We build joints for small robot arms and buy in our gearing. We want our own strain wave gear reducer, supplied as one closed-up unit without motor or housing.

1. Volume is 4,000 a year. Aim for a works cost of 140 euros.
2. Ratio 80: 80 input turns to one turn of the body with the link side held. With the body held, 81 is acceptable.
3. Output torque is 22 N m rated and 87 N m momentary. The motor gives 0.4 N m rated at 2,000 rpm. Life is 8,000 hours at rated load.
4. It carries the link alone, with a tilting moment of 90 N m.
5. Backlash at the output is at most 10 arc seconds.
6. Body side: the housing locates an 80 h7 rim and has twelve M3 through bolts on a 74 mm circle. Its seat has four pockets, 6.5 mm wide and 4 mm deep, on the same circle at 45 degrees and every quarter turn, for any screw heads of yours.
7. Link side: the seat is 26.5 mm in front of the body seat, with a 60 mm pilot. Of twenty equal places on a 54 mm circle, sixteen take the link's M3 bolts, screwed in from the front. Every fifth place is yours.
8. The motor shaft is 8 mm with a 3 x 3 key, held endwise by the motor. It may sit 0.25 mm off centre. Key and set screws come with the motor.
9. Input inertia is at most 9.5 kg mm².
10. Overall length is at most 41 mm and mass at most 0.65 kg.
11. It works indoors, any way up. The joint closes both ends around the axis, but dust reaches the gap between the turning body and link sides.
12. We machine precision gear and bearing parts. After hardening we can only grind, and only round or flat surfaces. Our gear hobs stop at module 0.3, and we have no shot peening.

**Design reasoning**

**What the numbers ask for**

With the body held, the output turns at 2,000 / 81 = 25 rpm. The motor's 0.4 N m must give 22 N m, so efficiency must reach 22 / (81 x 0.4) = 68%. The flexible gear is bent twice per input turn: 2 x 2,000 x 60 x 8,000 = 1.9 billion cycles. Its stresses must stay under the endurance limit, because no finite-life allowance helps at that count.

**Both seats lie outside the gear tube**

The flexible gear can be a cup, closed by a boss inside its tube, or a hat, with its flange turned outward. A cup needs an adaptor from the boss to the 74 mm circle. Eight M3 screws on a 30 mm circle inside it would each need 87,000 / (0.15 x 15 x 8) = 4.8 kN of clamp, or 960 MPa in the thread. The hat's flange lies under the housing's own bolts. Twelve of them at 37 mm need only 1.3 kN each, so I choose the hat.

The main bearing then sits round the tube, and its rings are the body. This saves a separate housing's mass and cost. Two rows of rollers would need about 12 mm of raceway width, where the outer ring has 7.8 mm between its rear step and the seal's grease room. The seats are fixed, so one row of crossed rollers must take thrust both ways and the tilting moment.

**Teeth too fine for the hobs**

Ratio 80 with two opposite mesh zones means 160 teeth inside 162. At module 0.3 the inner ring would have to open to about 50.3 mm to pass the teeth, leaving 0.35 mm beside the M3 threads on the 54 mm circle. I take module 0.27, a pitch diameter of 43.2 mm. The inner teeth are broached; the outer ones are shaped, because the hat's flange bars the way of a broach.

The wave generator pushes the gear out and in by 0.3 mm over its balls. At mid-tooth the teeth mesh 0.38 mm deep on the major axis and clear by 0.2 mm on the minor. The tube opens like a cone, by 0.23 mm at the rear of the teeth and 0.36 mm at the mouth. So the flanks fall away by 0.3 degrees from mid-width to both ends, and the tips sink by 0.06 mm.

**A flexspline that never sees the furnace**

The tube is 0.2 mm thick and the diaphragm 0.18 mm. Tube shear is T / (2πr²t): 40 MPa at 22 N m and 158 MPa at 87 N m. Under the teeth the wall is 0.42 mm at mid-width and 0.40 mm at both ends. Bending it oval at the mouth gives E(t/2)(3w/r²) = 206,000 x 0.20 x 3 x 0.357 / 21.06², or about 100 MPa before the notch effect of the roots.

A tube this thin would distort in hardening, and its teeth could not be corrected by round grinding. I therefore use 42CrMo4 hollow bar, bought quenched and tempered to 32 to 36 HRC. The outside is turned, the flange drilled and the teeth shaped while the blank is still thick. Then it is thinned from inside, ground and tumbled. The teeth have a 2 mm run-out behind them.

The circular spline is austempered ductile iron, turned from cast tube. Its teeth run straight through, so a broach cuts them all together. Cutting tooth by tooth would work against the cost aim.

**Thirty-six crossed rollers and one way in**

Rollers of 4.5 x 4.4 mm lie alternately crossed on a 59.6 mm circle, in 90 degree V raceways. At 90 N m the worst roller carries 90,000 / (9 x 29.8) = 336 N axially, or 475 N across its flanks. Over about 3.4 mm of contact that is some 1,500 MPa, against the usual static limit of 4,000 MPa for rollers.

Splitting the outer ring would load the rollers easily, but would cut through the 80 mm pilot. Instead they enter through a 6.6 mm hole in the inner ring. A plug closes it, held by a 2 x 10 mm spring pin and ground flush in its own ring. Moulded PA6 spacers keep the crossed rollers apart.

Both rings are 100Cr6. Forged blanks avoid cutting out the core, which is 57% of the outer ring's disc. They are drilled and tapped soft, hardened through, then ground where they fit.

**A shaft that is not on centre**

A cam fixed rigidly to the shaft would move 0.25 mm off centre. The teeth have only 0.13 mm between tip and root on the major axis, so they would jam. An Oldham coupling lets the cam centre itself in the gear. It sits behind the cam, in otherwise empty tube; in front it would lengthen the unit.

The hub has 0.3 mm all round in the cam's bore. Each pair of lugs has 0.02 mm of play. Taken at the lugs' outer ends and divided by 81, the two pairs give 7.7 arc seconds at the output. The slider is hardened and its lugs ground; the slots are finished to suit.

The cam's oval cannot be ground here, so it is finish-milled in tempered 42CrMo4. Every cam is the same size. Tooth play is set by gauging the two splines over pins and pairing them by grade, which avoids a stock of graded cams. A hollow of 28 mm inside the cam removes about 1.45 kg mm² of inertia.

**Bought parts and sealing**

Bought in are the flexible ball bearing (30.3 x 41.72 x 6.5 mm), rollers, pin, screws, thrust washer, circlip, seals and grease. The bearing's outside diameter sets the flexspline's bore. A double-lip seal of 59 x 69 x 5 mm closes the exposed gap. One O-ring lies under the flange and one round the circular spline's spigot. There are no cables; the motor shaft fills the centre.

**Building it and opening it again**

1. Set the inner ring in the outer, feed in rollers and spacers, then fit plug and pin.
2. Press in the lip seal. Fit the spigot O-ring and the circular spline with four screws.
3. Turn the unit over. Fit the flange O-ring. Pinch the flexspline's mouth slightly oval to enter the circular spline, line up both 80 mm rims in a ring gauge, and tighten four screws.
4. Build cam, bearing, slider, hub, washer and circlip as one group. Push it in from the front and pack it with grease.

The wave generator comes out forwards for service. The eight screws only hold the unit together until the robot's bolts are in.

**Check against the brief**

- Cost: not costed; machining times and part prices must be added up against the 140 euros before release. Forged rings, broached inner teeth, one cam size and a bought wave bearing serve it.
- Ratio: met, 80 with the link side held and 81 with the body held.
- 22 N m for 8,000 hours: to be tested. I estimate that the tooth root uses 80 to 98% of its fatigue allowance. This thin margin is the price of tempered bar without peening. It stays open until the root stress, notch included, and the wave bearing's life are worked out and a life test confirms them.
- 87 N m: to be tested for tooth jumping and tube buckling.
- Motor torque: to be tested; 68% efficiency is needed.
- Tilting moment, 90 N m: met by calculation for static load, 1,500 against 4,000 MPa. Rolling fatigue over 8,000 hours isn't shown and must be calculated with the preload. The plug's pin is springy, so under heavy load the neighbouring rollers take part of its roller's share.
- Backlash: to be tested. The coupling alone takes 7.7 of the 10 arc seconds, so tooth pairing has little left: 2.3 arc seconds, or 0.0002 mm at the teeth. Each pair must therefore be graded to mesh without play.
- Body seat: met, with an 80 mm rim, twelve 3.5 mm holes on 74 mm, and 5.5 x 3 mm heads for the 6.5 x 4 mm pockets. Flange and outer ring have no dowel; their alignment relies on the gauge and then on the housing.
- Link seat: met, at 26.5 mm, with a 60 mm pilot and sixteen free places over M3 threads 6 mm deep.
- Shaft: met, with an 8 mm bore, a keyway for the 3 x 3 key and 0.3 mm of float for the 0.25 mm offset.
- Inertia: met, about 8.4 kg mm² with the balls; 9.5 is allowed.
- Length: met, 37 mm over the rear screw heads, under 41 mm.
- Mass: met, 0.55 kg of at most 0.65 kg.
- Dust and grease: seals are fitted at the exposed gap; to be tested. The motor shaft holds the wave generator any way up; the test must show that the grease stays too.
- Shop limits: met. No hob below module 0.3, no oval grinding and no peening is needed.

design.py (build123d, millimetres) builds the pieces and their assembly, and ends with product, the parts list, where each made piece names the folder of its shop programs. Its other words: bodies: what moves as one, the first standing still; joins: how the copies of a body hold; joints: a tree, each at 0 in the pose drawn; flexible: thin and springy; couples: gears, screws, belts and cables; order: each copy with the way it comes from, and how far; show: about six seconds of the product at work; part_of: the larger machine; yearly: how many are made in a year; spec: the ratings, loads, sizes and flows of such a product.

FILE: design.py
"""Strain wave gear unit, size 17, ratio 80: hat flexspline, crossed roller bearing, self-aligning input hub."""
from math import asin, cos, degrees, pi, radians, sin, sqrt, tan

from build123d import *


BODY_D, LENGTH = 80, 34
EDGE = 0.3  # chamfer of outside edges
LEAD_IN = 0.5  # chamfer where a piece enters another
HOLE_EDGE = 0.15

# Screws and the two mounting faces of a size 17 hat unit
SCREW_D, SCREW_PITCH, HEAD_D, HEAD_H, SOCKET_AF, SOCKET_DEPTH = 3, 0.5, 5.5, 3, 2.5, 1.6
SMALL_HEAD_D, SMALL_HEAD_H = 5, 2.5
SCREW_L = 8
SCREWS, KNURLS, KNURL_DEPTH = 4, 30, 0.15
BOLT_HOLE = 3.5
OUTER_PCD, OUTER_HOLES, REAR_SCREW_ANGLE = 74, 12, 45
INNER_PCD, INNER_HOLES = 54, 20
TAP_DRILL = SCREW_D - SCREW_PITCH
THREAD_DEPTH, TAP_DRILL_DEPTH = 6, 7.5
DRILL_POINT = 118

# Gearing
FLEX_TEETH, SPLINE_TEETH, MODULE = 160, 162, 0.27
# S teeth: a full round root, a short straight flank, and a tip arc that stays on its mate's while the teeth draw apart
PRESSURE_ANGLE, TIP_ARC_R, TIP_ARC_FROM, TIP_ARC_END = 8, 0.3, 0.04, 55
ADDENDUM, DEDENDUM = 0.19, 0.32
TOOTH_THINNING = 0.06  # the circular spline's teeth are thicker by as much
DEFLECTION = 0.3  # of the flexspline over the balls: out on the cam's major axis, in on its minor axis
TOOTH_W = 8.5
PITCH_R, HALF_PITCH = MODULE * FLEX_TEETH / 2, pi * MODULE / 2
RATIO = SPLINE_TEETH / (SPLINE_TEETH - FLEX_TEETH)  # 81 with the flexspline held; 80 with the circular spline held
RATED_NM, MOMENTARY_NM, INPUT_NM = 22, 87, 0.4

# Flexspline
FLANGE_T, FLANGE_BORE, FLEX_BORE = 3, 60, 41.72  # the bore is the wave bearing's size
FLEX_WALL, DIAPHRAGM_T, MOUTH_EDGE = 0.2, 0.18, 0.12
KNEE_R, RIM_R = 1.2, 0.5
TOOTH_RUNOUT = 2
CROWN_ANGLE = 0.3  # the tube opens like a cone, so the flanks fall away by this angle from mid-width to both ends
TIP_RELIEF = 0.06  # the tips sink by this from mid-width to both ends
FLEX_TIP_D = 2 * (PITCH_R + ADDENDUM)

# Crossed roller bearing
RING_W, RING_OFFSET = 16, 1
INNER_RING_D = 59
OUTER_RING_BORE, INNER_RING_BORE = 60.2, 45.5
ROLLERS, ROLLER_D, ROLLER_L, ROLLER_EDGE = 36, 4.5, 4.4, 0.3
RACE_R = (OUTER_RING_BORE + INNER_RING_D) / 4
RACE_AT = 5.7  # above the outer ring's rear face
RACE_V = ROLLER_D / sqrt(2)  # no play: the rollers' grade is picked for a light preload
RELIEF_W, RELIEF_DEPTH = 0.9, 0.1  # grinding relief at the root of each V
LAND_W = 12  # the inner ring's narrow bore, behind its raceway
PLUG_D, PLUG_PLAY, PLUG_L = 6.6, 0.01, 6.9
PLUG_RELIEF_R = 0.75  # round grinding relief at the root of the plug's V
PIN_D, PIN_L, PIN_WALL, PIN_SLIT, PIN_EDGE = 2, 10, 0.4, 0.2, 0.2  # ISO 8752 spring pin as fitted, 2.3 across when free
PIN_HOLE_DEPTH, PIN_R = 11, 24.7
PLUG_FROM = INNER_RING_BORE / 2 - EDGE
SPACER_W, SPACER_CORNER, SPACER_L, SPACER_BORE = 4.2, 0.5, 1.4, 1.5
SPACER_DRAFT, SADDLE_D = 1, 4.7
SPACER_GATE_AT = 2.2  # from the middle to a flat across one corner, where a gate's vestige of 0.5 clears the raceways
SPACER_PLAY = 0.05  # at each spacer: 1.8 round the race, of which the last roller needs 1.2 to go in
ROLLER_STEP = 360 / ROLLERS
ROLLER_LEAN = degrees(asin(sin(radians(ROLLER_STEP / 2)) / sqrt(2)))  # of a roller's axis toward the spacer beside it
SPACER_R = RACE_R * cos(radians(ROLLER_STEP / 2))  # midway between two rollers' centres
SPACER_WAIST = 2 * RACE_R * sin(radians(ROLLER_STEP / 2)) - ROLLER_D / cos(radians(ROLLER_LEAN)) - SPACER_PLAY
LOADING_PLAY = 0.5  # between the last roller and the rims of its spacers, which converge toward the bore

# Seals
SEAL_D, SEAL_W = 69, 5
SEAL_CHANNEL_D, SEAL_CHANNEL_W, SEAL_CHANNEL_DEPTH = 65, 2.4, 0.15
SEAL_POCKETS, SEAL_POCKET_W, SEAL_POCKET_DEPTH = 12, 4, 0.45  # left by the mould's pads that hold the steel case
SEAL_SKIN, SEAL_CASE_T, SEAL_CASE_BORE, GARTER_D, GARTER_COIL, LIP_AT = 0.5, 0.4, 63, 62, 1.2, 1.3
GREASE_STEP_D, GREASE_STEP_DEPTH = 67.4, 1.6  # room behind the seal
REAR_STEP_D, REAR_STEP_DEPTH = 63.6, 1.6  # room before the diaphragm
STEP_CORNER = 0.6
CORD, GLAND_DEPTH, GLAND_W = 1, 0.8, 1.5
FLANGE_ORING_BORE = 66

# Circular spline
SPLINE_D, SPLINE_T = 60, 6.5
SPIGOT_D, SPIGOT_PLAY, SPIGOT_L = 47, 0.02, 3.5
SPLINE_MOUTH_D = 44.8  # lead-in for the flexspline, behind the teeth
POCKET_W, POCKET_DEPTH = 6.2, 3.5

# Wave generator
CAM_D, CAM_W = 30.3, 6.5
CAM_GRIP = 0.02  # on the oval's mean diameter, the same for every cam
HOLLOW_D, HOLLOW_FROM, HOLLOW_TO = 28, 1.9, 5.7  # keeps the input's inertia down
BOSS_D, BOSS_H = 24, 0.5
COLLAR_D = 38
COLLAR_T = 0.8
BALLS, BALL_D, BALL_GROOVE, BALL_PLAY = 23, 4, 0.35, 0.01
BALL_R = (CAM_D + FLEX_BORE) / 4
BALL_GAP = BALL_D - 2 * BALL_GROOVE
CAGE_T, CAGE_FROM, CAGE_TO, CAGE_PLAY = 2.4, 0.3, 4.2, 0.1

# Input hub and Oldham coupling
HUB_D, HUB_L, HUB_EDGE = 18, 18.5, 0.4
SHAFT_D, KEY_W, KEY_TO = 8, 3, 5.4  # H7 bore, keyway for a DIN 6885 key 3 x 3
SET_SCREW_DOWN, SET_SCREW_ANGLES, SET_SCREW_SINK = 3, (180, 270), 3.8  # key and set screws come with the motor
DISC_D = 29.5
DISC_T = 1.7
SLOT_W, SLOT_FROM = 5, 9.2
SLIDER_D, LUG_FROM = 29, 9.7
LUG_PLAY = 0.02  # each slot is gauged and finished to suit the ground lugs: 8 arc seconds at the output
END_PLAY = 0.05  # at each of the coupling's three sliding faces
SLIDER_T, SLIDER_BORE, LUG_H, FRONT_LUG_TO = 1.5 - 2 * END_PLAY, 18.8, 1.7, 12.2
FLOAT = 0.3  # shaft offset that the coupling takes up
CAM_BORE = HUB_D + 2 * FLOAT
CAM_SLOT_DEPTH, CAM_SLOT_TO, CAM_SLOT_CORNER = 1.9, 14, 1.5
WASHER_D, WASHER_BORE, WASHER_T = 25, 18.1, 1
CLIP_T, CLIP_GROOVE_D, CLIP_GROOVE_W = 1, 17, 1.1  # GB/T 894.1 ring for an 18 shaft
CLIP_D, CLIP_OFFSET, CLIP_EAR_R, CLIP_EYE_R, CLIP_EYE_D = 20.6, 0.6, 12, 10.2, 1.7
CLIP_GAP_ANGLE, CLIP_EYE_ANGLE, CLIP_EAR_ANGLE, CLIP_BLEND_ANGLE = 16, 28, 36, 54

# Heights of the rear faces; the unit stands on its rear screw heads
Z_FLANGE = HEAD_H
Z_OUTER = Z_FLANGE + FLANGE_T
Z_INNER = Z_OUTER + RING_OFFSET
Z_RACE = Z_OUTER + RACE_AT
Z_SEAL = Z_OUTER + RING_W - SEAL_W
Z_SPLINE = Z_INNER + RING_W
Z_HUB = Z_FLANGE + LENGTH - HUB_L
Z_SLIDER = Z_HUB + DISC_T + END_PLAY
Z_CAM = Z_SLIDER + SLIDER_T + END_PLAY + COLLAR_T
Z_WASHER = Z_CAM + CAM_W + BOSS_H
Z_CLIP = Z_WASHER + WASHER_T + END_PLAY
FLEX_L = Z_SPLINE + SPLINE_T - Z_FLANGE
BALLS_AT = Z_CAM + CAM_W / 2 - Z_FLANGE
CROWN_AT = FLEX_L - TOOTH_W / 2
MESH_R = PITCH_R + DEFLECTION * (CROWN_AT - FLANGE_T) / (BALLS_AT - FLANGE_T)  # the crown's pitch line on the major axis
SPLINE_BORE = 2 * (MESH_R - ADDENDUM)
INNER_RACE_AT = RACE_AT - RING_OFFSET
CLIP_GROOVE_AT = Z_CLIP + CLIP_T - CLIP_GROOVE_W - Z_HUB

SPLINE_ANGLE, KEY_ANGLE, CLIP_ANGLE = 26, -45, 110
MAJOR_ANGLE = KEY_ANGLE + 90
FIRST_THREAD_ANGLE = 180 / INNER_HOLES  # the loading hole lies between two threads
PLUG_ANGLE = SPLINE_ANGLE - FIRST_THREAD_ANGLE

ON_FLOOR = (Align.CENTER, Align.CENTER, Align.MIN)
HANGING = (Align.CENTER, Align.CENTER, Align.MAX)
OUTWARD = (Align.MIN, Align.CENTER)


def polar(r, angle):
    return r * cos(radians(angle)), r * sin(radians(angle))


def point_length(d):
    """Length of a twist drill's point."""
    return d / 2 / tan(radians(DRILL_POINT / 2))


def rims(builder, d, *heights):
    """The round edges of one diameter at the given heights."""
    return [e for e in builder.edges().filter_by(GeomType.CIRCLE)
            if abs(2 * e.radius - d) < 1e-4 and any(abs(e.arc_center.Z - z) < 1e-4 for z in heights)]


def corners(builder, *points):
    """The corners of a sketch at the given points."""
    return [builder.vertices().sort_by_distance((*p, 0))[0] for p in points]


def annulus(d, bore, z=0):
    with BuildSketch(Plane.XY.offset(z)) as ring:
        Circle(d / 2)
        Circle(bore / 2, mode=Mode.SUBTRACT)
    return ring.sketch


def raceway(z):
    """Section of the rollers' channel: a square on its corner, relieved at the two roots."""
    with BuildSketch(Plane.XZ) as channel:
        with Locations((RACE_R, z)):
            RegularPolygon(RACE_V, 4)
            Rectangle(2 * (RACE_V + RELIEF_DEPTH), RELIEF_W)
    return channel.sketch


def tapped_hole():
    """The room of a blind M3 thread, from z = 0 down."""
    with BuildPart() as hole:
        with BuildSketch(Plane.XZ):
            Polygon((0, 0), (0, -TAP_DRILL_DEPTH - point_length(TAP_DRILL)), (TAP_DRILL / 2, -TAP_DRILL_DEPTH),
                    (TAP_DRILL / 2, -THREAD_DEPTH), (SCREW_D / 2, -THREAD_DEPTH), (SCREW_D / 2, -HOLE_EDGE),
                    (SCREW_D / 2 + HOLE_EDGE, 0), align=None)
        revolve(axis=Axis.Z)
    return hole.part


def tooth_gap(pitch_r, width, lean, way, eased=0):
    """A gap on +x, so wide at pitch_r, with flanks at lean to its middle; the tips point out for way 1, in for -1."""
    def on_arc(centre, r, angle):
        height, across = (a + b for a, b in zip(centre, polar(r, angle)))
        return pitch_r + way * height, across

    s, c = sin(radians(lean)), cos(radians(lean))
    root_r = (width / 2 * c - DEDENDUM * s) / (1 - s)
    root, tip = (root_r - DEDENDUM, 0), (TIP_ARC_FROM - TIP_ARC_R * s, width / 2 + TIP_ARC_FROM * s / c + TIP_ARC_R * c)
    bottom = [on_arc(root, root_r + eased, a) for a in (-90 - lean, 180, 90 + lean)]
    top = [on_arc(tip, TIP_ARC_R - eased, a - 90) for a in (lean, (lean + TIP_ARC_END) / 2, TIP_ARC_END)]
    with BuildSketch() as gap:
        with BuildLine():
            Line(bottom[-1], top[0])
            ThreePointArc(*top)
            mirror(about=Plane.XZ)
            ThreePointArc(*bottom)
            Line(top[-1], (top[-1][0], -top[-1][1]))
        make_face()
    return gap.sketch


def flex_gap(z=CROWN_AT):
    """The flexspline's gap at height z; it is narrowest at the crown."""
    eased = abs(z - CROWN_AT) * tan(radians(CROWN_ANGLE))
    return Pos(0, 0, z) * tooth_gap(PITCH_R, HALF_PITCH + TOOTH_THINNING, PRESSURE_ANGLE + 180 / FLEX_TEETH, 1, eased)


def spline_gap():
    """No play at the crown: the two splines are gauged over pins and paired by grade."""
    return tooth_gap(MESH_R, HALF_PITCH - TOOTH_THINNING, PRESSURE_ANGLE, -1)


def flex_gap_places():
    return PolarLocations(0, FLEX_TEETH, 180 / FLEX_TEETH)


def spline_gap_places():
    return PolarLocations(0, SPLINE_TEETH, MAJOR_ANGLE - SPLINE_ANGLE)


def ball_centres():
    """The balls stand evenly spaced on the cam's oval."""
    angles = [k * 360 / BALLS for k in range(BALLS)]
    return [(*polar(BALL_R + DEFLECTION * cos(radians(2 * a)), a), CAM_W / 2) for a in angles]


def make_flexspline():
    # Drawn round, as it is made and as it springs back; in use the wave generator holds its toothed end oval
    bore, tube, web = FLEX_BORE / 2, FLEX_BORE / 2 + FLEX_WALL, FLANGE_T - DIAPHRAGM_T
    band = FLEX_L - TOOTH_W
    sections = [flex_gap(z) for z in (band - TOOTH_RUNOUT, CROWN_AT, FLEX_L)]
    with BuildPart() as gap:
        loft(sections, ruled=True)
    with BuildPart() as flexspline:
        with BuildSketch(Plane.XZ) as hat:
            Polygon((FLANGE_BORE / 2, 0), (BODY_D / 2, 0), (BODY_D / 2, FLANGE_T), (tube, FLANGE_T),
                    (tube, band - TOOTH_RUNOUT), (FLEX_TIP_D / 2 - TIP_RELIEF, band), (FLEX_TIP_D / 2, CROWN_AT),
                    (FLEX_TIP_D / 2 - TIP_RELIEF, FLEX_L), (bore, FLEX_L), (bore, web), (FLANGE_BORE / 2, web), align=None)
            fillet(corners(hat, (tube, FLANGE_T)), KNEE_R)
            fillet(corners(hat, (bore, web)), KNEE_R + FLEX_WALL)
            fillet(corners(hat, (FLANGE_BORE / 2, web)), RIM_R)
        revolve(axis=Axis.Z)
        chamfer(rims(flexspline, BODY_D, 0, FLANGE_T) + rims(flexspline, FLANGE_BORE, 0), EDGE)
        chamfer(rims(flexspline, FLEX_BORE, FLEX_L), MOUTH_EDGE)
        with Locations(Rot(180, 0, 0)):
            with PolarLocations(OUTER_PCD / 2, OUTER_HOLES):
                CounterSinkHole(BOLT_HOLE / 2, BOLT_HOLE / 2 + HOLE_EDGE, counter_sink_angle=90)
            with PolarLocations(OUTER_PCD / 2, SCREWS, REAR_SCREW_ANGLE):
                CounterSinkHole(BOLT_HOLE / 2, BOLT_HOLE / 2 + HOLE_EDGE, counter_sink_angle=90)
        with flex_gap_places():
            add(gap.part, mode=Mode.SUBTRACT)
    return flexspline.part


def make_circular_spline():
    gap = spline_gap()
    with BuildPart() as spline:
        Cylinder(SPLINE_D / 2, SPLINE_T, align=ON_FLOOR)
        Cylinder((SPIGOT_D - SPIGOT_PLAY) / 2, SPIGOT_L, align=HANGING)
        Hole(SPLINE_BORE / 2)
        chamfer(rims(spline, SPLINE_D, 0, SPLINE_T) + rims(spline, SPIGOT_D - SPIGOT_PLAY, -SPIGOT_L), EDGE)
        chamfer(rims(spline, SPLINE_BORE, SPLINE_T), HOLE_EDGE)
        with Locations((0, 0, -SPIGOT_L)):
            Cone(SPLINE_MOUTH_D / 2, SPLINE_BORE / 2, SPIGOT_L + SPLINE_T - TOOTH_W, align=ON_FLOOR, mode=Mode.SUBTRACT)
        with Locations((0, 0, SPLINE_T)), PolarLocations(INNER_PCD / 2, INNER_HOLES):
            CounterSinkHole(BOLT_HOLE / 2, BOLT_HOLE / 2 + HOLE_EDGE, counter_sink_angle=90)
        with BuildSketch(Plane.XY.offset(SPLINE_T)):  # screw pockets, open to the rim
            with PolarLocations((INNER_PCD + POCKET_W) / 2, SCREWS):
                SlotCenterToCenter(POCKET_W, POCKET_W)
        extrude(amount=-POCKET_DEPTH, mode=Mode.SUBTRACT)
        with BuildSketch(Plane.XY.offset(SPLINE_T)):  # their broken edges
            with PolarLocations((INNER_PCD + POCKET_W) / 2, SCREWS):
                SlotCenterToCenter(POCKET_W, POCKET_W + 2 * EDGE)
        extrude(amount=-EDGE, taper=45, mode=Mode.SUBTRACT)
        with BuildSketch(Plane.XY.offset(SPLINE_T)), spline_gap_places():
            add(gap)
        extrude(amount=-SPLINE_T - SPIGOT_L, mode=Mode.SUBTRACT)
    return spline.part


def make_outer_ring():
    gland = FLANGE_ORING_BORE + CORD
    with BuildPart() as ring:
        extrude(annulus(BODY_D, OUTER_RING_BORE), RING_W)
        with Locations((0, 0, RING_W)):
            CounterBoreHole(GREASE_STEP_D / 2, SEAL_D / 2, SEAL_W, SEAL_W + GREASE_STEP_DEPTH)
        Cylinder(REAR_STEP_D / 2, REAR_STEP_DEPTH, align=ON_FLOOR, mode=Mode.SUBTRACT)
        chamfer(rims(ring, BODY_D, 0, RING_W) + rims(ring, SEAL_D, RING_W) + rims(ring, REAR_STEP_D, 0), EDGE)
        fillet(rims(ring, GREASE_STEP_D, RING_W - SEAL_W - GREASE_STEP_DEPTH) + rims(ring, REAR_STEP_D, REAR_STEP_DEPTH), STEP_CORNER)
        revolve(raceway(RACE_AT), Axis.Z, mode=Mode.SUBTRACT)
        extrude(annulus(gland + GLAND_W, gland - GLAND_W), GLAND_DEPTH, mode=Mode.SUBTRACT)
        with Locations(Pos(0, 0, RING_W), Rot(180, 0, 0)), PolarLocations(OUTER_PCD / 2, OUTER_HOLES):
            CounterSinkHole(BOLT_HOLE / 2, BOLT_HOLE / 2 + HOLE_EDGE, RING_W / 2, counter_sink_angle=90)
        with Locations(Rot(180, 0, 0)), PolarLocations(OUTER_PCD / 2, SCREWS, REAR_SCREW_ANGLE):
            add(tapped_hole(), mode=Mode.SUBTRACT)
    return ring.part


def make_inner_ring():
    with BuildPart() as ring:
        extrude(annulus(INNER_RING_D, INNER_RING_BORE), RING_W)
        with Locations((0, 0, RING_W)):  # seat of the spigot, and the room of its O-ring
            CounterBoreHole(SPIGOT_D / 2, SPIGOT_D / 2 + GLAND_W, GLAND_DEPTH, RING_W - LAND_W)
        chamfer(rims(ring, INNER_RING_D, RING_W) + rims(ring, INNER_RING_BORE, 0), LEAD_IN)
        chamfer(rims(ring, INNER_RING_D, 0) + rims(ring, SPIGOT_D, RING_W - GLAND_DEPTH), EDGE)
        revolve(raceway(INNER_RACE_AT), Axis.Z, mode=Mode.SUBTRACT)
        with Locations((0, 0, RING_W)), PolarLocations(INNER_PCD / 2, INNER_HOLES, FIRST_THREAD_ANGLE):
            add(tapped_hole(), mode=Mode.SUBTRACT)
        with BuildSketch(Plane.YZ), Locations((0, INNER_RACE_AT)):  # loading hole
            Circle(PLUG_D / 2)
        extrude(amount=INNER_RING_D / 2, mode=Mode.SUBTRACT)
        with Locations((PIN_R, 0, 0)):
            Cylinder(PIN_D / 2, PIN_HOLE_DEPTH, align=ON_FLOOR, mode=Mode.SUBTRACT)
    return ring.part


def make_loading_plug():
    """Closes the loading hole, flush with the raceway; the origin is the raceway's centre."""
    with BuildPart() as plug:
        with BuildSketch(Plane.YZ.offset(PLUG_FROM)):
            Circle((PLUG_D - PLUG_PLAY) / 2)
        extrude(amount=PLUG_L)
        chamfer(plug.edges().filter_by(GeomType.CIRCLE), EDGE)
        with BuildSketch(Plane.XZ):
            with Locations((RACE_R, 0)):
                RegularPolygon(RACE_V, 4)
            with Locations((RACE_R - RACE_V + PLUG_RELIEF_R, 0)):
                Circle(PLUG_RELIEF_R)
        revolve(axis=Axis.Z, mode=Mode.SUBTRACT)
        with Locations((PIN_R, 0, 0)):
            Hole(PIN_D / 2)
    return plug.part


def make_roller_spacer():
    """A square pad with two crossed saddles, a grease hole and a corner on +x cut back for the gate; z lies along the raceway.
    Each saddle falls from its middle by the rollers' lean, so that the pad fits any way round."""
    saddle_at = (SPACER_WAIST + SADDLE_D / cos(radians(ROLLER_LEAN))) / 2
    with BuildPart() as spacer:
        with BuildSketch():
            RectangleRounded(SPACER_W, SPACER_W, SPACER_CORNER, rotation=45)
            with Locations((SPACER_GATE_AT, 0)):
                Rectangle(SPACER_W, SPACER_W, align=OUTWARD, mode=Mode.SUBTRACT)
        extrude(amount=SPACER_L / 2, both=True, taper=SPACER_DRAFT)
        Hole(SPACER_BORE / 2)
        for lean in (-ROLLER_LEAN, ROLLER_LEAN):
            with Locations(Rot(0, 0, -45)), Locations(Pos(0, 0, saddle_at) * Rot(90 + lean, 0, 0), Pos(0, 0, -saddle_at) * Rot(0, 90 + lean, 0)):
                Cylinder(SADDLE_D / 2, SADDLE_D, mode=Mode.SUBTRACT)
    return spacer.part


def make_cam():
    """The major axis lies along x. The collar seats the bearing's inner ring and keeps its cage in."""
    r = (CAM_D + CAM_GRIP) / 2
    with BuildPart() as cam:
        with BuildSketch():
            Ellipse(r + DEFLECTION, r - DEFLECTION)
        extrude(amount=CAM_W)
        chamfer(cam.edges().group_by(Axis.Z)[-1], EDGE)
        Cylinder(BOSS_D / 2, CAM_W + BOSS_H, align=ON_FLOOR)
        Cylinder(COLLAR_D / 2, COLLAR_T, align=HANGING)
        Hole(CAM_BORE / 2)
        chamfer(rims(cam, CAM_BORE, -COLLAR_T, CAM_W + BOSS_H), EDGE)
        with Locations((0, 0, HOLLOW_FROM)):
            Cylinder(HOLLOW_D / 2, HOLLOW_TO - HOLLOW_FROM, align=ON_FLOOR, mode=Mode.SUBTRACT)
        with BuildSketch(Plane.XY.offset(-COLLAR_T)):  # slots on the minor axis, where the bearing is unloaded
            RectangleRounded(SLOT_W, 2 * CAM_SLOT_TO, CAM_SLOT_CORNER)
        extrude(amount=CAM_SLOT_DEPTH, mode=Mode.SUBTRACT)
        with BuildSketch(Plane.XY.offset(-COLLAR_T)):  # their lead-in
            RectangleRounded(SLOT_W + 2 * EDGE, 2 * (CAM_SLOT_TO + EDGE), CAM_SLOT_CORNER + EDGE)
        extrude(amount=EDGE, taper=45, mode=Mode.SUBTRACT)
    return cam.part


def make_oldham_slider():
    with BuildPart() as slider:
        extrude(annulus(SLIDER_D, SLIDER_BORE), SLIDER_T)
        with BuildSketch(Plane.XY.offset(SLIDER_T)), PolarLocations(LUG_FROM, 2):  # lugs for the cam
            Rectangle(FRONT_LUG_TO - LUG_FROM, SLOT_W - LUG_PLAY, align=OUTWARD)
        extrude(amount=LUG_H)
        with BuildSketch():  # lugs for the hub
            with PolarLocations(LUG_FROM, 2, 90):
                Rectangle(SLIDER_D / 2, SLOT_W - LUG_PLAY, align=OUTWARD)
            Circle(SLIDER_D / 2, mode=Mode.INTERSECT)
        extrude(amount=-LUG_H)
    return slider.part


def make_input_hub():
    with BuildPart() as hub:
        Cylinder(DISC_D / 2, DISC_T, align=ON_FLOOR)
        Cylinder(HUB_D / 2, HUB_L, align=ON_FLOOR)
        Hole(SHAFT_D / 2)
        chamfer(rims(hub, HUB_D, HUB_L), HUB_EDGE)
        chamfer(rims(hub, SHAFT_D, 0, HUB_L) + rims(hub, DISC_D, 0, DISC_T), EDGE)
        extrude(annulus(DISC_D, CLIP_GROOVE_D, CLIP_GROOVE_AT), CLIP_GROOVE_W, mode=Mode.SUBTRACT)
        with BuildSketch():  # keyway
            Rectangle(KEY_TO, KEY_W, align=OUTWARD)
        extrude(amount=HUB_L, mode=Mode.SUBTRACT)
        flank = [(SLOT_W / 2, 0), (SLOT_W / 2, DISC_T - EDGE), (SLOT_W / 2 + EDGE, DISC_T)]
        with BuildSketch(Plane.XZ.offset(SLOT_FROM), Plane.XZ.rotated((0, 0, 180)).offset(SLOT_FROM)):  # slots for the slider
            Polygon(*flank, *[(-x, z) for x, z in flank[::-1]], align=None)
        extrude(amount=DISC_D / 2, mode=Mode.SUBTRACT)
        for angle in SET_SCREW_ANGLES:
            with Locations(Rot(0, 0, angle) * Pos(HUB_D / 2, 0, HUB_L - SET_SCREW_DOWN) * Rot(0, 90, 0)):
                CounterSinkHole(SCREW_D / 2, SET_SCREW_SINK / 2, HUB_D / 2, counter_sink_angle=90)
    return hub.part


def make_wave_inner_ring():
    """Oval, as it sits on the cam."""
    r, land = CAM_D / 2, BALL_R - BALL_GAP / 2
    with BuildPart() as ring:
        with BuildLine() as oval:
            add(Edge.make_ellipse(r + DEFLECTION, r - DEFLECTION))
        with BuildSketch(Plane.XZ.shift_origin((DEFLECTION, 0, 0))) as section:
            Polygon((r, 0), (land, 0), (land, CAM_W), (r, CAM_W), align=None)
            chamfer(section.vertices().group_by(Axis.X)[-1], EDGE)
            with Locations((BALL_R, CAM_W / 2)):
                Circle(BALL_D / 2 + BALL_PLAY, mode=Mode.SUBTRACT)
        sweep(path=oval.wire())
    return ring.part


def make_wave_outer_ring():
    # Drawn round like the flexspline; the balls stand into it by the deflection with which they press both oval
    r, land = FLEX_BORE / 2, BALL_R + BALL_GAP / 2
    with BuildPart() as ring:
        with BuildSketch(Plane.XZ) as section:
            Polygon((land, 0), (r, 0), (r, CAM_W), (land, CAM_W), align=None)
            chamfer(section.vertices(), EDGE)
            with Locations((BALL_R, CAM_W / 2)):
                Circle(BALL_D / 2 + BALL_PLAY, mode=Mode.SUBTRACT)
        revolve(axis=Axis.Z)
    return ring.part


def make_wave_ball():
    with BuildPart() as ball:
        Sphere(BALL_D / 2)
    return ball.part


def make_wave_cage():
    """A crown with its closed back to the rear; the pockets snap over the balls."""
    with BuildPart() as cage:
        extrude(annulus(2 * BALL_R + CAGE_T, 2 * BALL_R - CAGE_T, CAGE_FROM), CAGE_TO - CAGE_FROM)
        with Locations((0, 0, CAM_W / 2)), PolarLocations(BALL_R, BALLS):
            Cylinder((BALL_D + CAGE_PLAY) / 2, BALL_D, rotation=(0, 90, 0), mode=Mode.SUBTRACT)
    return cage.part


def make_grease():
    inside = BALL_R - BALL_GAP / 2
    with BuildPart() as grease:
        with BuildSketch(Plane.XY.offset(CAM_W)):
            Circle(BALL_R + BALL_GAP / 2 - CAGE_PLAY / 2)
            Ellipse(inside + DEFLECTION, inside - DEFLECTION, mode=Mode.SUBTRACT)
        extrude(amount=CAGE_TO - CAM_W)
        with Locations(*ball_centres()):
            Sphere(BALL_D / 2, mode=Mode.SUBTRACT)
    return grease.part


def make_thrust_washer():
    with BuildPart() as washer:
        extrude(annulus(WASHER_D, WASHER_BORE), WASHER_T)
    return washer.part


def make_retaining_ring():
    with BuildPart() as clip:
        with BuildSketch():
            with BuildLine():  # the two ears
                ThreePointArc(*[polar(CLIP_EAR_R, a) for a in (-CLIP_EAR_ANGLE, 0, CLIP_EAR_ANGLE)])
                Polyline(polar(CLIP_EAR_R, CLIP_EAR_ANGLE), polar(CLIP_D / 2 - CLIP_OFFSET, CLIP_BLEND_ANGLE),
                         polar(CLIP_D / 2 - CLIP_OFFSET, -CLIP_BLEND_ANGLE), polar(CLIP_EAR_R, -CLIP_EAR_ANGLE))
            make_face()
            with Locations((-CLIP_OFFSET, 0)):
                Circle(CLIP_D / 2)
            Circle(CLIP_GROOVE_D / 2, mode=Mode.SUBTRACT)
            Polygon((0, 0), polar(CLIP_D, -CLIP_GAP_ANGLE), polar(CLIP_D, CLIP_GAP_ANGLE), align=None, mode=Mode.SUBTRACT)
            with Locations(polar(CLIP_EYE_R, CLIP_EYE_ANGLE), polar(CLIP_EYE_R, -CLIP_EYE_ANGLE)):
                Circle(CLIP_EYE_D / 2, mode=Mode.SUBTRACT)
        extrude(amount=CLIP_T)
    return clip.part


def make_seal_case():
    with BuildPart() as case:
        extrude(annulus(SEAL_D - 2 * SEAL_SKIN, SEAL_D - 2 * (SEAL_SKIN + SEAL_CASE_T), SEAL_SKIN), SEAL_W - 2 * SEAL_SKIN)
        extrude(annulus(SEAL_D - 2 * SEAL_SKIN, SEAL_CASE_BORE, SEAL_W - SEAL_SKIN), -SEAL_CASE_T)
    return case.part


def make_seal_garter():
    with BuildPart() as garter, Locations((0, 0, LIP_AT)):
        Torus(GARTER_D / 2, GARTER_COIL / 2)
    return garter.part


def make_lip_seal():
    """Double-lip shaft seal: the sprung lip faces the rollers, the dust lip the outside."""
    # Drawn as fitted; when free, its rubber rim is larger than the seat and its lips smaller than the track
    r, wall = INNER_RING_D / 2, 2 * SEAL_SKIN + SEAL_CASE_T
    channel_d, channel_bore = SEAL_CHANNEL_D + SEAL_CHANNEL_W, SEAL_CHANNEL_D - SEAL_CHANNEL_W
    lips = [(1.5, SEAL_W - wall), (1.5, 0.4), (0.7, 0.4), (0, LIP_AT - 0.1), (0, LIP_AT + 0.1), (0.7, 2.8), (0.7, 3.8),
            (0, SEAL_W - 0.3), (0, SEAL_W), (0.9, SEAL_W - 0.4), (1.1, SEAL_W)]  # out from the shaft, and height
    with BuildPart() as seal:
        with BuildSketch(Plane.XZ):
            Polygon((SEAL_D / 2, SEAL_W), (SEAL_D / 2, 0), (SEAL_D / 2 - wall, 0), (SEAL_D / 2 - wall, SEAL_W - wall),
                    *[(r + out, z) for out, z in lips], align=None)
        revolve(axis=Axis.Z)
        chamfer(rims(seal, SEAL_D, 0, SEAL_W), EDGE)
        extrude(annulus(channel_d, channel_bore, SEAL_W), -SEAL_CHANNEL_DEPTH, mode=Mode.SUBTRACT)
        with BuildSketch(Plane.XY.offset(SEAL_W)):
            with PolarLocations(SEAL_CHANNEL_D / 2, SEAL_POCKETS):
                Rectangle(2 * SEAL_CHANNEL_W, SEAL_POCKET_W)
            Circle(channel_d / 2, mode=Mode.INTERSECT)
            Circle(channel_bore / 2, mode=Mode.SUBTRACT)
        extrude(amount=-SEAL_POCKET_DEPTH, mode=Mode.SUBTRACT)
        add([make_seal_case(), make_seal_garter()], mode=Mode.SUBTRACT)
    return seal.part


def make_o_ring(bore):
    with BuildPart() as o_ring:
        Torus((bore + CORD) / 2, CORD / 2)
    return o_ring.part


def make_roller():
    with BuildPart() as roller:
        Cylinder(ROLLER_D / 2, ROLLER_L)
        chamfer(roller.edges().filter_by(GeomType.CIRCLE), ROLLER_EDGE)
    return roller.part


def make_plug_pin():
    with BuildPart() as pin:
        Cylinder(PIN_D / 2, PIN_L, align=ON_FLOOR)
        chamfer(pin.edges().filter_by(GeomType.CIRCLE), PIN_EDGE)
        with BuildSketch():
            Circle(PIN_D / 2 - PIN_WALL)
            Rectangle(PIN_D, PIN_SLIT, align=OUTWARD)
        extrude(amount=PIN_L, mode=Mode.SUBTRACT)
    return pin.part


def make_screw(head_d, head_h):
    with BuildPart() as screw:
        Cylinder(head_d / 2, head_h, align=ON_FLOOR)
        Cylinder(SCREW_D / 2, SCREW_L, align=HANGING)
        fillet(rims(screw, head_d, head_h), EDGE)
        chamfer(rims(screw, SCREW_D, -SCREW_L), EDGE)
        with BuildSketch(Plane.XY.offset(head_h)):
            RegularPolygon(SOCKET_AF / 2, 6, major_radius=False)
        extrude(amount=-SOCKET_DEPTH, mode=Mode.SUBTRACT)
        with BuildSketch(Plane.XY.offset(EDGE)), PolarLocations(head_d / 2, KNURLS):
            RegularPolygon(KNURL_DEPTH, 4)
        extrude(amount=head_h - 3 * EDGE, mode=Mode.SUBTRACT)
    return screw.part


def on_axis(z, angle=0):
    return Location((0, 0, z), (0, 0, angle))


def in_raceway(steps, r=RACE_R):
    """The place so many roller steps round from the loading hole."""
    return on_axis(Z_RACE, PLUG_ANGLE + steps * ROLLER_STEP) * Pos(r, 0, 0)


def copies(name, count):
    return [f"{name}-{k + 1}" for k in range(count)]


def roller_loading():
    """Rollers and spacers drop into the bore, pass out through the loading hole and are pushed round, the farthest first."""
    train = [(name, (k + shift) * ROLLER_STEP) for piece, shift in (("Roller", 0), ("Roller spacer", 0.5))
             for k, name in enumerate(copies(piece, ROLLERS))]
    (last, _), *others = train
    steps = [{"put": [name], "path": THROUGH_LOADING_HOLE, "turn": {"at": [0, 0, Z_RACE], "axis": UP, "angle": 180 - (angle + 180) % 360}}
             for name, angle in sorted(others, key=lambda item: abs(item[1] - 180))]
    # The train is closed up away from the hole, so that the last roller passes the rims of its two spacers.
    room = degrees((ROLLER_D + SPACER_L + LOADING_PLAY) / 2 / RACE_R) - ROLLER_STEP / 2
    closed_up = {name: list(in_raceway((angle + room * (1 - angle / 180)) / ROLLER_STEP).position - in_raceway(angle / ROLLER_STEP).position)
                 for name, angle in others if abs(angle - 180) >= 2 * ROLLER_STEP}
    return [*steps, {"put": [last], "path": THROUGH_LOADING_HOLE, "aside": closed_up}]


UP, DOWN = [0, 0, 1], [0, 0, -1]
THROUGH_LOADING_HOLE = [[*polar(-RACE_R / 2, PLUG_ANGLE), 0], [0, 0, LENGTH]]

if __name__ == "__main__":
    rear_screw, front_screw = make_screw(HEAD_D, HEAD_H), make_screw(SMALL_HEAD_D, SMALL_HEAD_H)
    roller, spacer, ball = make_roller(), make_roller_spacer(), make_wave_ball()
    assembly = Compound(children=[
        on_axis(Z_OUTER) * make_outer_ring(),  # Outer ring-1
        on_axis(Z_FLANGE) * make_flexspline(),  # Flexspline-1
        on_axis(Z_OUTER + GLAND_DEPTH / 2) * make_o_ring(FLANGE_ORING_BORE),  # Flange O-ring-1
        *[on_axis(Z_FLANGE) * place * Rot(180, 0, 0) * rear_screw for place in PolarLocations(OUTER_PCD / 2, SCREWS, REAR_SCREW_ANGLE)],  # Rear screw
        on_axis(Z_SEAL) * make_lip_seal(),  # Lip seal-1
        on_axis(Z_SEAL) * make_seal_case(),  # Seal case-1
        on_axis(Z_SEAL) * make_seal_garter(),  # Seal garter-1
        *[in_raceway(k) * Rot(0, 45 * (-1) ** k, 0) * roller for k in range(ROLLERS)],  # Roller
        *[in_raceway(k + 0.5, SPACER_R) * Rot(90, 0, 90 * (k % 2)) * spacer for k in range(ROLLERS)],  # Roller spacer
        on_axis(Z_INNER, PLUG_ANGLE) * make_inner_ring(),  # Inner ring-1
        on_axis(Z_RACE, PLUG_ANGLE) * make_loading_plug(),  # Loading plug-1
        on_axis(Z_INNER, PLUG_ANGLE) * Pos(PIN_R, 0, 0) * make_plug_pin(),  # Plug pin-1
        on_axis(Z_SPLINE - GLAND_DEPTH / 2) * make_o_ring(SPIGOT_D),  # Spigot O-ring-1
        on_axis(Z_SPLINE, SPLINE_ANGLE) * make_circular_spline(),  # Circular spline-1
        *[on_axis(Z_SPLINE + SPLINE_T - POCKET_DEPTH) * place * front_screw for place in PolarLocations(INNER_PCD / 2, SCREWS, SPLINE_ANGLE)],  # Front screw
        on_axis(Z_CAM, MAJOR_ANGLE) * make_cam(),  # Cam-1
        on_axis(Z_CAM, MAJOR_ANGLE) * make_wave_inner_ring(),  # Wave bearing inner ring-1
        on_axis(Z_CAM, MAJOR_ANGLE) * make_wave_outer_ring(),  # Wave bearing outer ring-1
        on_axis(Z_CAM, MAJOR_ANGLE) * make_wave_cage(),  # Wave bearing cage-1
        *[on_axis(Z_CAM, MAJOR_ANGLE) * Pos(centre) * ball for centre in ball_centres()],  # Wave bearing ball
        on_axis(Z_CAM, MAJOR_ANGLE) * make_grease(),  # Grease-1
        on_axis(Z_SLIDER, KEY_ANGLE) * make_oldham_slider(),  # Oldham slider-1
        on_axis(Z_HUB, KEY_ANGLE) * make_input_hub(),  # Input hub-1
        on_axis(Z_WASHER) * make_thrust_washer(),  # Thrust washer-1
        on_axis(Z_CLIP, CLIP_ANGLE) * make_retaining_ring(),  # Retaining ring-1
    ])

WAVE_BEARING = f"flexible ball bearing {CAM_D} x {FLEX_BORE} x {CAM_W}"
SHAFT_SEAL = f"rotary shaft seal TC {INNER_RING_D} x {SEAL_D} x {SEAL_W}"
BRIGHT = "#cfd1d3 polished steel"
WAVE_BALLS = copies("Wave bearing ball", BALLS)

product = {
    "name": "Strain wave gear reducer, size 17, ratio 80",
    "yearly": 4000,
    "part_of": "robot joint",
    "pieces": {
        "Outer ring": {"folder": "outer_ring", "material": "bearing steel 100Cr6", "finish": BRIGHT},
        "Inner ring": {"folder": "inner_ring", "material": "bearing steel 100Cr6", "finish": BRIGHT},
        "Loading plug": {"folder": "loading_plug", "material": "bearing steel 100Cr6", "finish": "steel"},
        "Roller spacer": {"folder": "roller_spacer", "material": "PA6", "finish": "white plastic"},
        "Flexspline": {"folder": "flexspline", "material": "alloy steel 42CrMo4", "finish": BRIGHT},  # bought quenched and tempered
        "Circular spline": {"folder": "circular_spline", "material": "ductile iron", "finish": "matt steel"},  # an austempered grade
        "Cam": {"folder": "cam", "material": "alloy steel 42CrMo4", "finish": BRIGHT},
        "Oldham slider": {"folder": "oldham_slider", "material": "alloy steel 42CrMo4", "finish": BRIGHT},
        "Input hub": {"folder": "input_hub", "material": "alloy steel 42CrMo4", "finish": BRIGHT},
        "Roller": {"bought": f"cylindrical bearing roller {ROLLER_D} x {ROLLER_L}, hardened and ground", "material": "bearing steel 100Cr6", "finish": "steel"},
        "Plug pin": {"bought": f"slotted spring pin ISO 8752 {PIN_D} x {PIN_L}", "material": "spring steel", "finish": "blackened steel"},
        "Wave bearing inner ring": {"bought": WAVE_BEARING, "material": "bearing steel 100Cr6", "finish": BRIGHT},
        "Wave bearing outer ring": {"bought": WAVE_BEARING, "material": "bearing steel 100Cr6", "finish": BRIGHT},
        "Wave bearing ball": {"bought": WAVE_BEARING, "material": "bearing steel 100Cr6", "finish": "chrome"},
        "Wave bearing cage": {"bought": WAVE_BEARING, "material": "PA6-GF30", "finish": "#c9c8c2 plastic"},
        # Only the wave bearing's fill is drawn; the teeth, rollers, seal lips and coupling are greased too
        "Grease": {"bought": "lithium gear grease NLGI 2", "material": "grease", "finish": "#e2df22 plastic", "grams": 0.7},
        "Lip seal": {"bought": SHAFT_SEAL, "material": "rubber NBR", "finish": "black rubber"},
        "Seal case": {"bought": SHAFT_SEAL, "material": "steel DC01", "finish": "steel"},
        "Seal garter": {"bought": SHAFT_SEAL, "material": "spring steel", "finish": "steel", "grams": 0.7},
        "Flange O-ring": {"bought": f"ORING {FLANGE_ORING_BORE}x{CORD}", "material": "rubber NBR"},
        "Spigot O-ring": {"bought": f"ORING {SPIGOT_D}x{CORD}", "material": "rubber NBR"},
        # All eight screws are set with threadlocker, and only hold the unit together until the robot's bolts are in
        "Front screw": {"bought": f"small-head socket screw M{SCREW_D}x{SCREW_L}", "material": "stainless steel 304", "finish": "stainless steel",
                        "threads": [{"male": True, "d": SCREW_D, "pitch": SCREW_PITCH, "from": [0, 0, 0], "to": [0, 0, -SCREW_L]}]},
        "Rear screw": {"bought": f"ISO4762 M{SCREW_D}x{SCREW_L}", "finish": "stainless steel"},
        "Thrust washer": {"bought": f"shim washer DIN 988 {HUB_D} x {WASHER_D} x {WASHER_T}", "material": "spring steel", "finish": "steel"},
        "Retaining ring": {"bought": f"external circlip GB/T 894.1 {HUB_D} x {CLIP_T}", "material": "spring steel", "finish": "blackened steel", "flexible": True},
    },
    # Rollers and spacers go round at half the output's speed; balls, cage and grease at about 0.45 of the input's
    "bodies": {
        "frame": ["Outer ring-1", "Flexspline-1", "Wave bearing outer ring-1"],
        "output": ["Inner ring-1", "Loading plug-1", "Plug pin-1", "Spigot O-ring-1", "Circular spline-1", *copies("Front screw", SCREWS),
                   *copies("Roller", ROLLERS), *copies("Roller spacer", ROLLERS)],
        "wave generator": ["Cam-1", "Wave bearing inner ring-1", "Wave bearing cage-1", *WAVE_BALLS, "Grease-1"],
        "slider": ["Oldham slider-1"],
        "hub": ["Input hub-1", "Thrust washer-1", "Retaining ring-1"],
    },
    "joins": [
        ["Plug pin-1", "Inner ring-1", "press"],
        ["Lip seal-1", "Outer ring-1", "press"],
        ["Wave bearing inner ring-1", "Cam-1", "press"],
        # A sliding fit that the sprung flexspline grips in two zones; in the robot the motor shaft holds it endwise
        ["Wave bearing outer ring-1", "Flexspline-1", "press"],
        ["Retaining ring-1", "Input hub-1", "snap"],  # opened with pliers and let into its groove
        ["Grease-1", "Wave bearing cage-1", "rests"],  # it clings, any way up
    ],
    # The unit is sold without a motor, so it has no drives, cables or boards. The two floats end where the hub meets the cam's bore.
    "joints": [
        {"name": "input", "type": "hinge", "on": "frame", "moves": "wave generator", "at": [0, 0, Z_CAM + CAM_W / 2], "axis": UP},
        {"name": "output", "type": "hinge", "on": "frame", "moves": "output", "at": [0, 0, Z_RACE], "axis": UP},
        {"name": "slider float", "type": "slide", "on": "wave generator", "moves": "slider", "at": [0, 0, Z_CAM],
         "axis": [*polar(1, KEY_ANGLE), 0], "range": [-FLOAT, FLOAT]},
        {"name": "hub float", "type": "slide", "on": "slider", "moves": "hub", "at": [0, 0, Z_SLIDER],
         "axis": [*polar(1, MAJOR_ANGLE), 0], "range": [-FLOAT, FLOAT]},
    ],
    # Cam and circular spline don't touch: through bearing and flexspline the cam moves it on two teeth a turn
    "couples": [{"follows": "output", "drive": "input", "ratio": 1 / RATIO, "between": ["Circular spline-1", "Cam-1"]}],
    "order": [
        {"put": ["Outer ring-1"]},
        {"put": ["Inner ring-1"], "from": UP, "travel": LENGTH},
        *roller_loading(),
        {"put": ["Loading plug-1"], "path": THROUGH_LOADING_HOLE},
        {"put": ["Plug pin-1"], "from": DOWN, "travel": LENGTH},
        {"put": ["Lip seal-1", "Seal case-1", "Seal garter-1"], "from": UP, "travel": LENGTH},
        {"put": ["Spigot O-ring-1"], "from": UP, "travel": LENGTH},
        {"put": ["Circular spline-1"], "from": UP, "travel": LENGTH},
        {"put": copies("Front screw", SCREWS), "from": UP, "travel": LENGTH},
        # Rear up for three steps. Flange and outer ring meet on plain faces: their ground rims are one pilot, 80 h7,
        # which a ring gauge lines up while the screws are tightened, as the robot's housing does later
        {"put": ["Flange O-ring-1"], "from": DOWN, "travel": LENGTH},
        {"put": ["Flexspline-1"], "from": DOWN, "travel": LENGTH},
        {"put": copies("Rear screw", SCREWS), "from": DOWN, "travel": LENGTH},
        {"group": "wave generator", "steps": [
            {"put": ["Cam-1"]},
            {"put": ["Wave bearing inner ring-1", "Wave bearing outer ring-1", "Wave bearing cage-1", *WAVE_BALLS], "from": UP, "travel": LENGTH},
            {"put": ["Oldham slider-1"], "from": DOWN, "travel": LENGTH},
            {"put": ["Input hub-1"], "from": DOWN, "travel": LENGTH},
            {"put": ["Thrust washer-1"], "from": UP, "travel": LENGTH},
            {"put": ["Retaining ring-1"], "from": UP, "travel": LENGTH},
        ]},
        {"put": ["@wave generator"], "from": UP, "travel": LENGTH},  # turned as it enters, and springs the mouth oval
        {"put": ["Grease-1"], "from": UP, "travel": LENGTH},  # packed in from a nozzle
    ],
    "show": [
        {"move": {"input": 360}, "seconds": 1.5},
        {"move": {"input": 90 * RATIO}, "seconds": 4, "steady": True},
        {"move": {"hub float": FLOAT}, "seconds": 0.3},
        {"move": {"hub float": 0, "slider float": FLOAT}, "seconds": 0.3},
        {"move": {"slider float": 0}, "seconds": 0.3},
    ],
    "spec": {
        "size": [BODY_D, BODY_D, LENGTH + HEAD_H],
        "grams": 550,
        "mates": [["Outer ring-1", f"PCD {OUTER_PCD}"], ["Circular spline-1", f"PCD {INNER_PCD}"]],
        "work": [{"drive": "input", "by": "motor", "out": "output", "travel": 360 / RATIO, "newtons": 1000 * RATED_NM, "rated": 1000 * INPUT_NM}],
        "loads": [{"joint": "output", "newton_metres": MOMENTARY_NM}],
    },
}
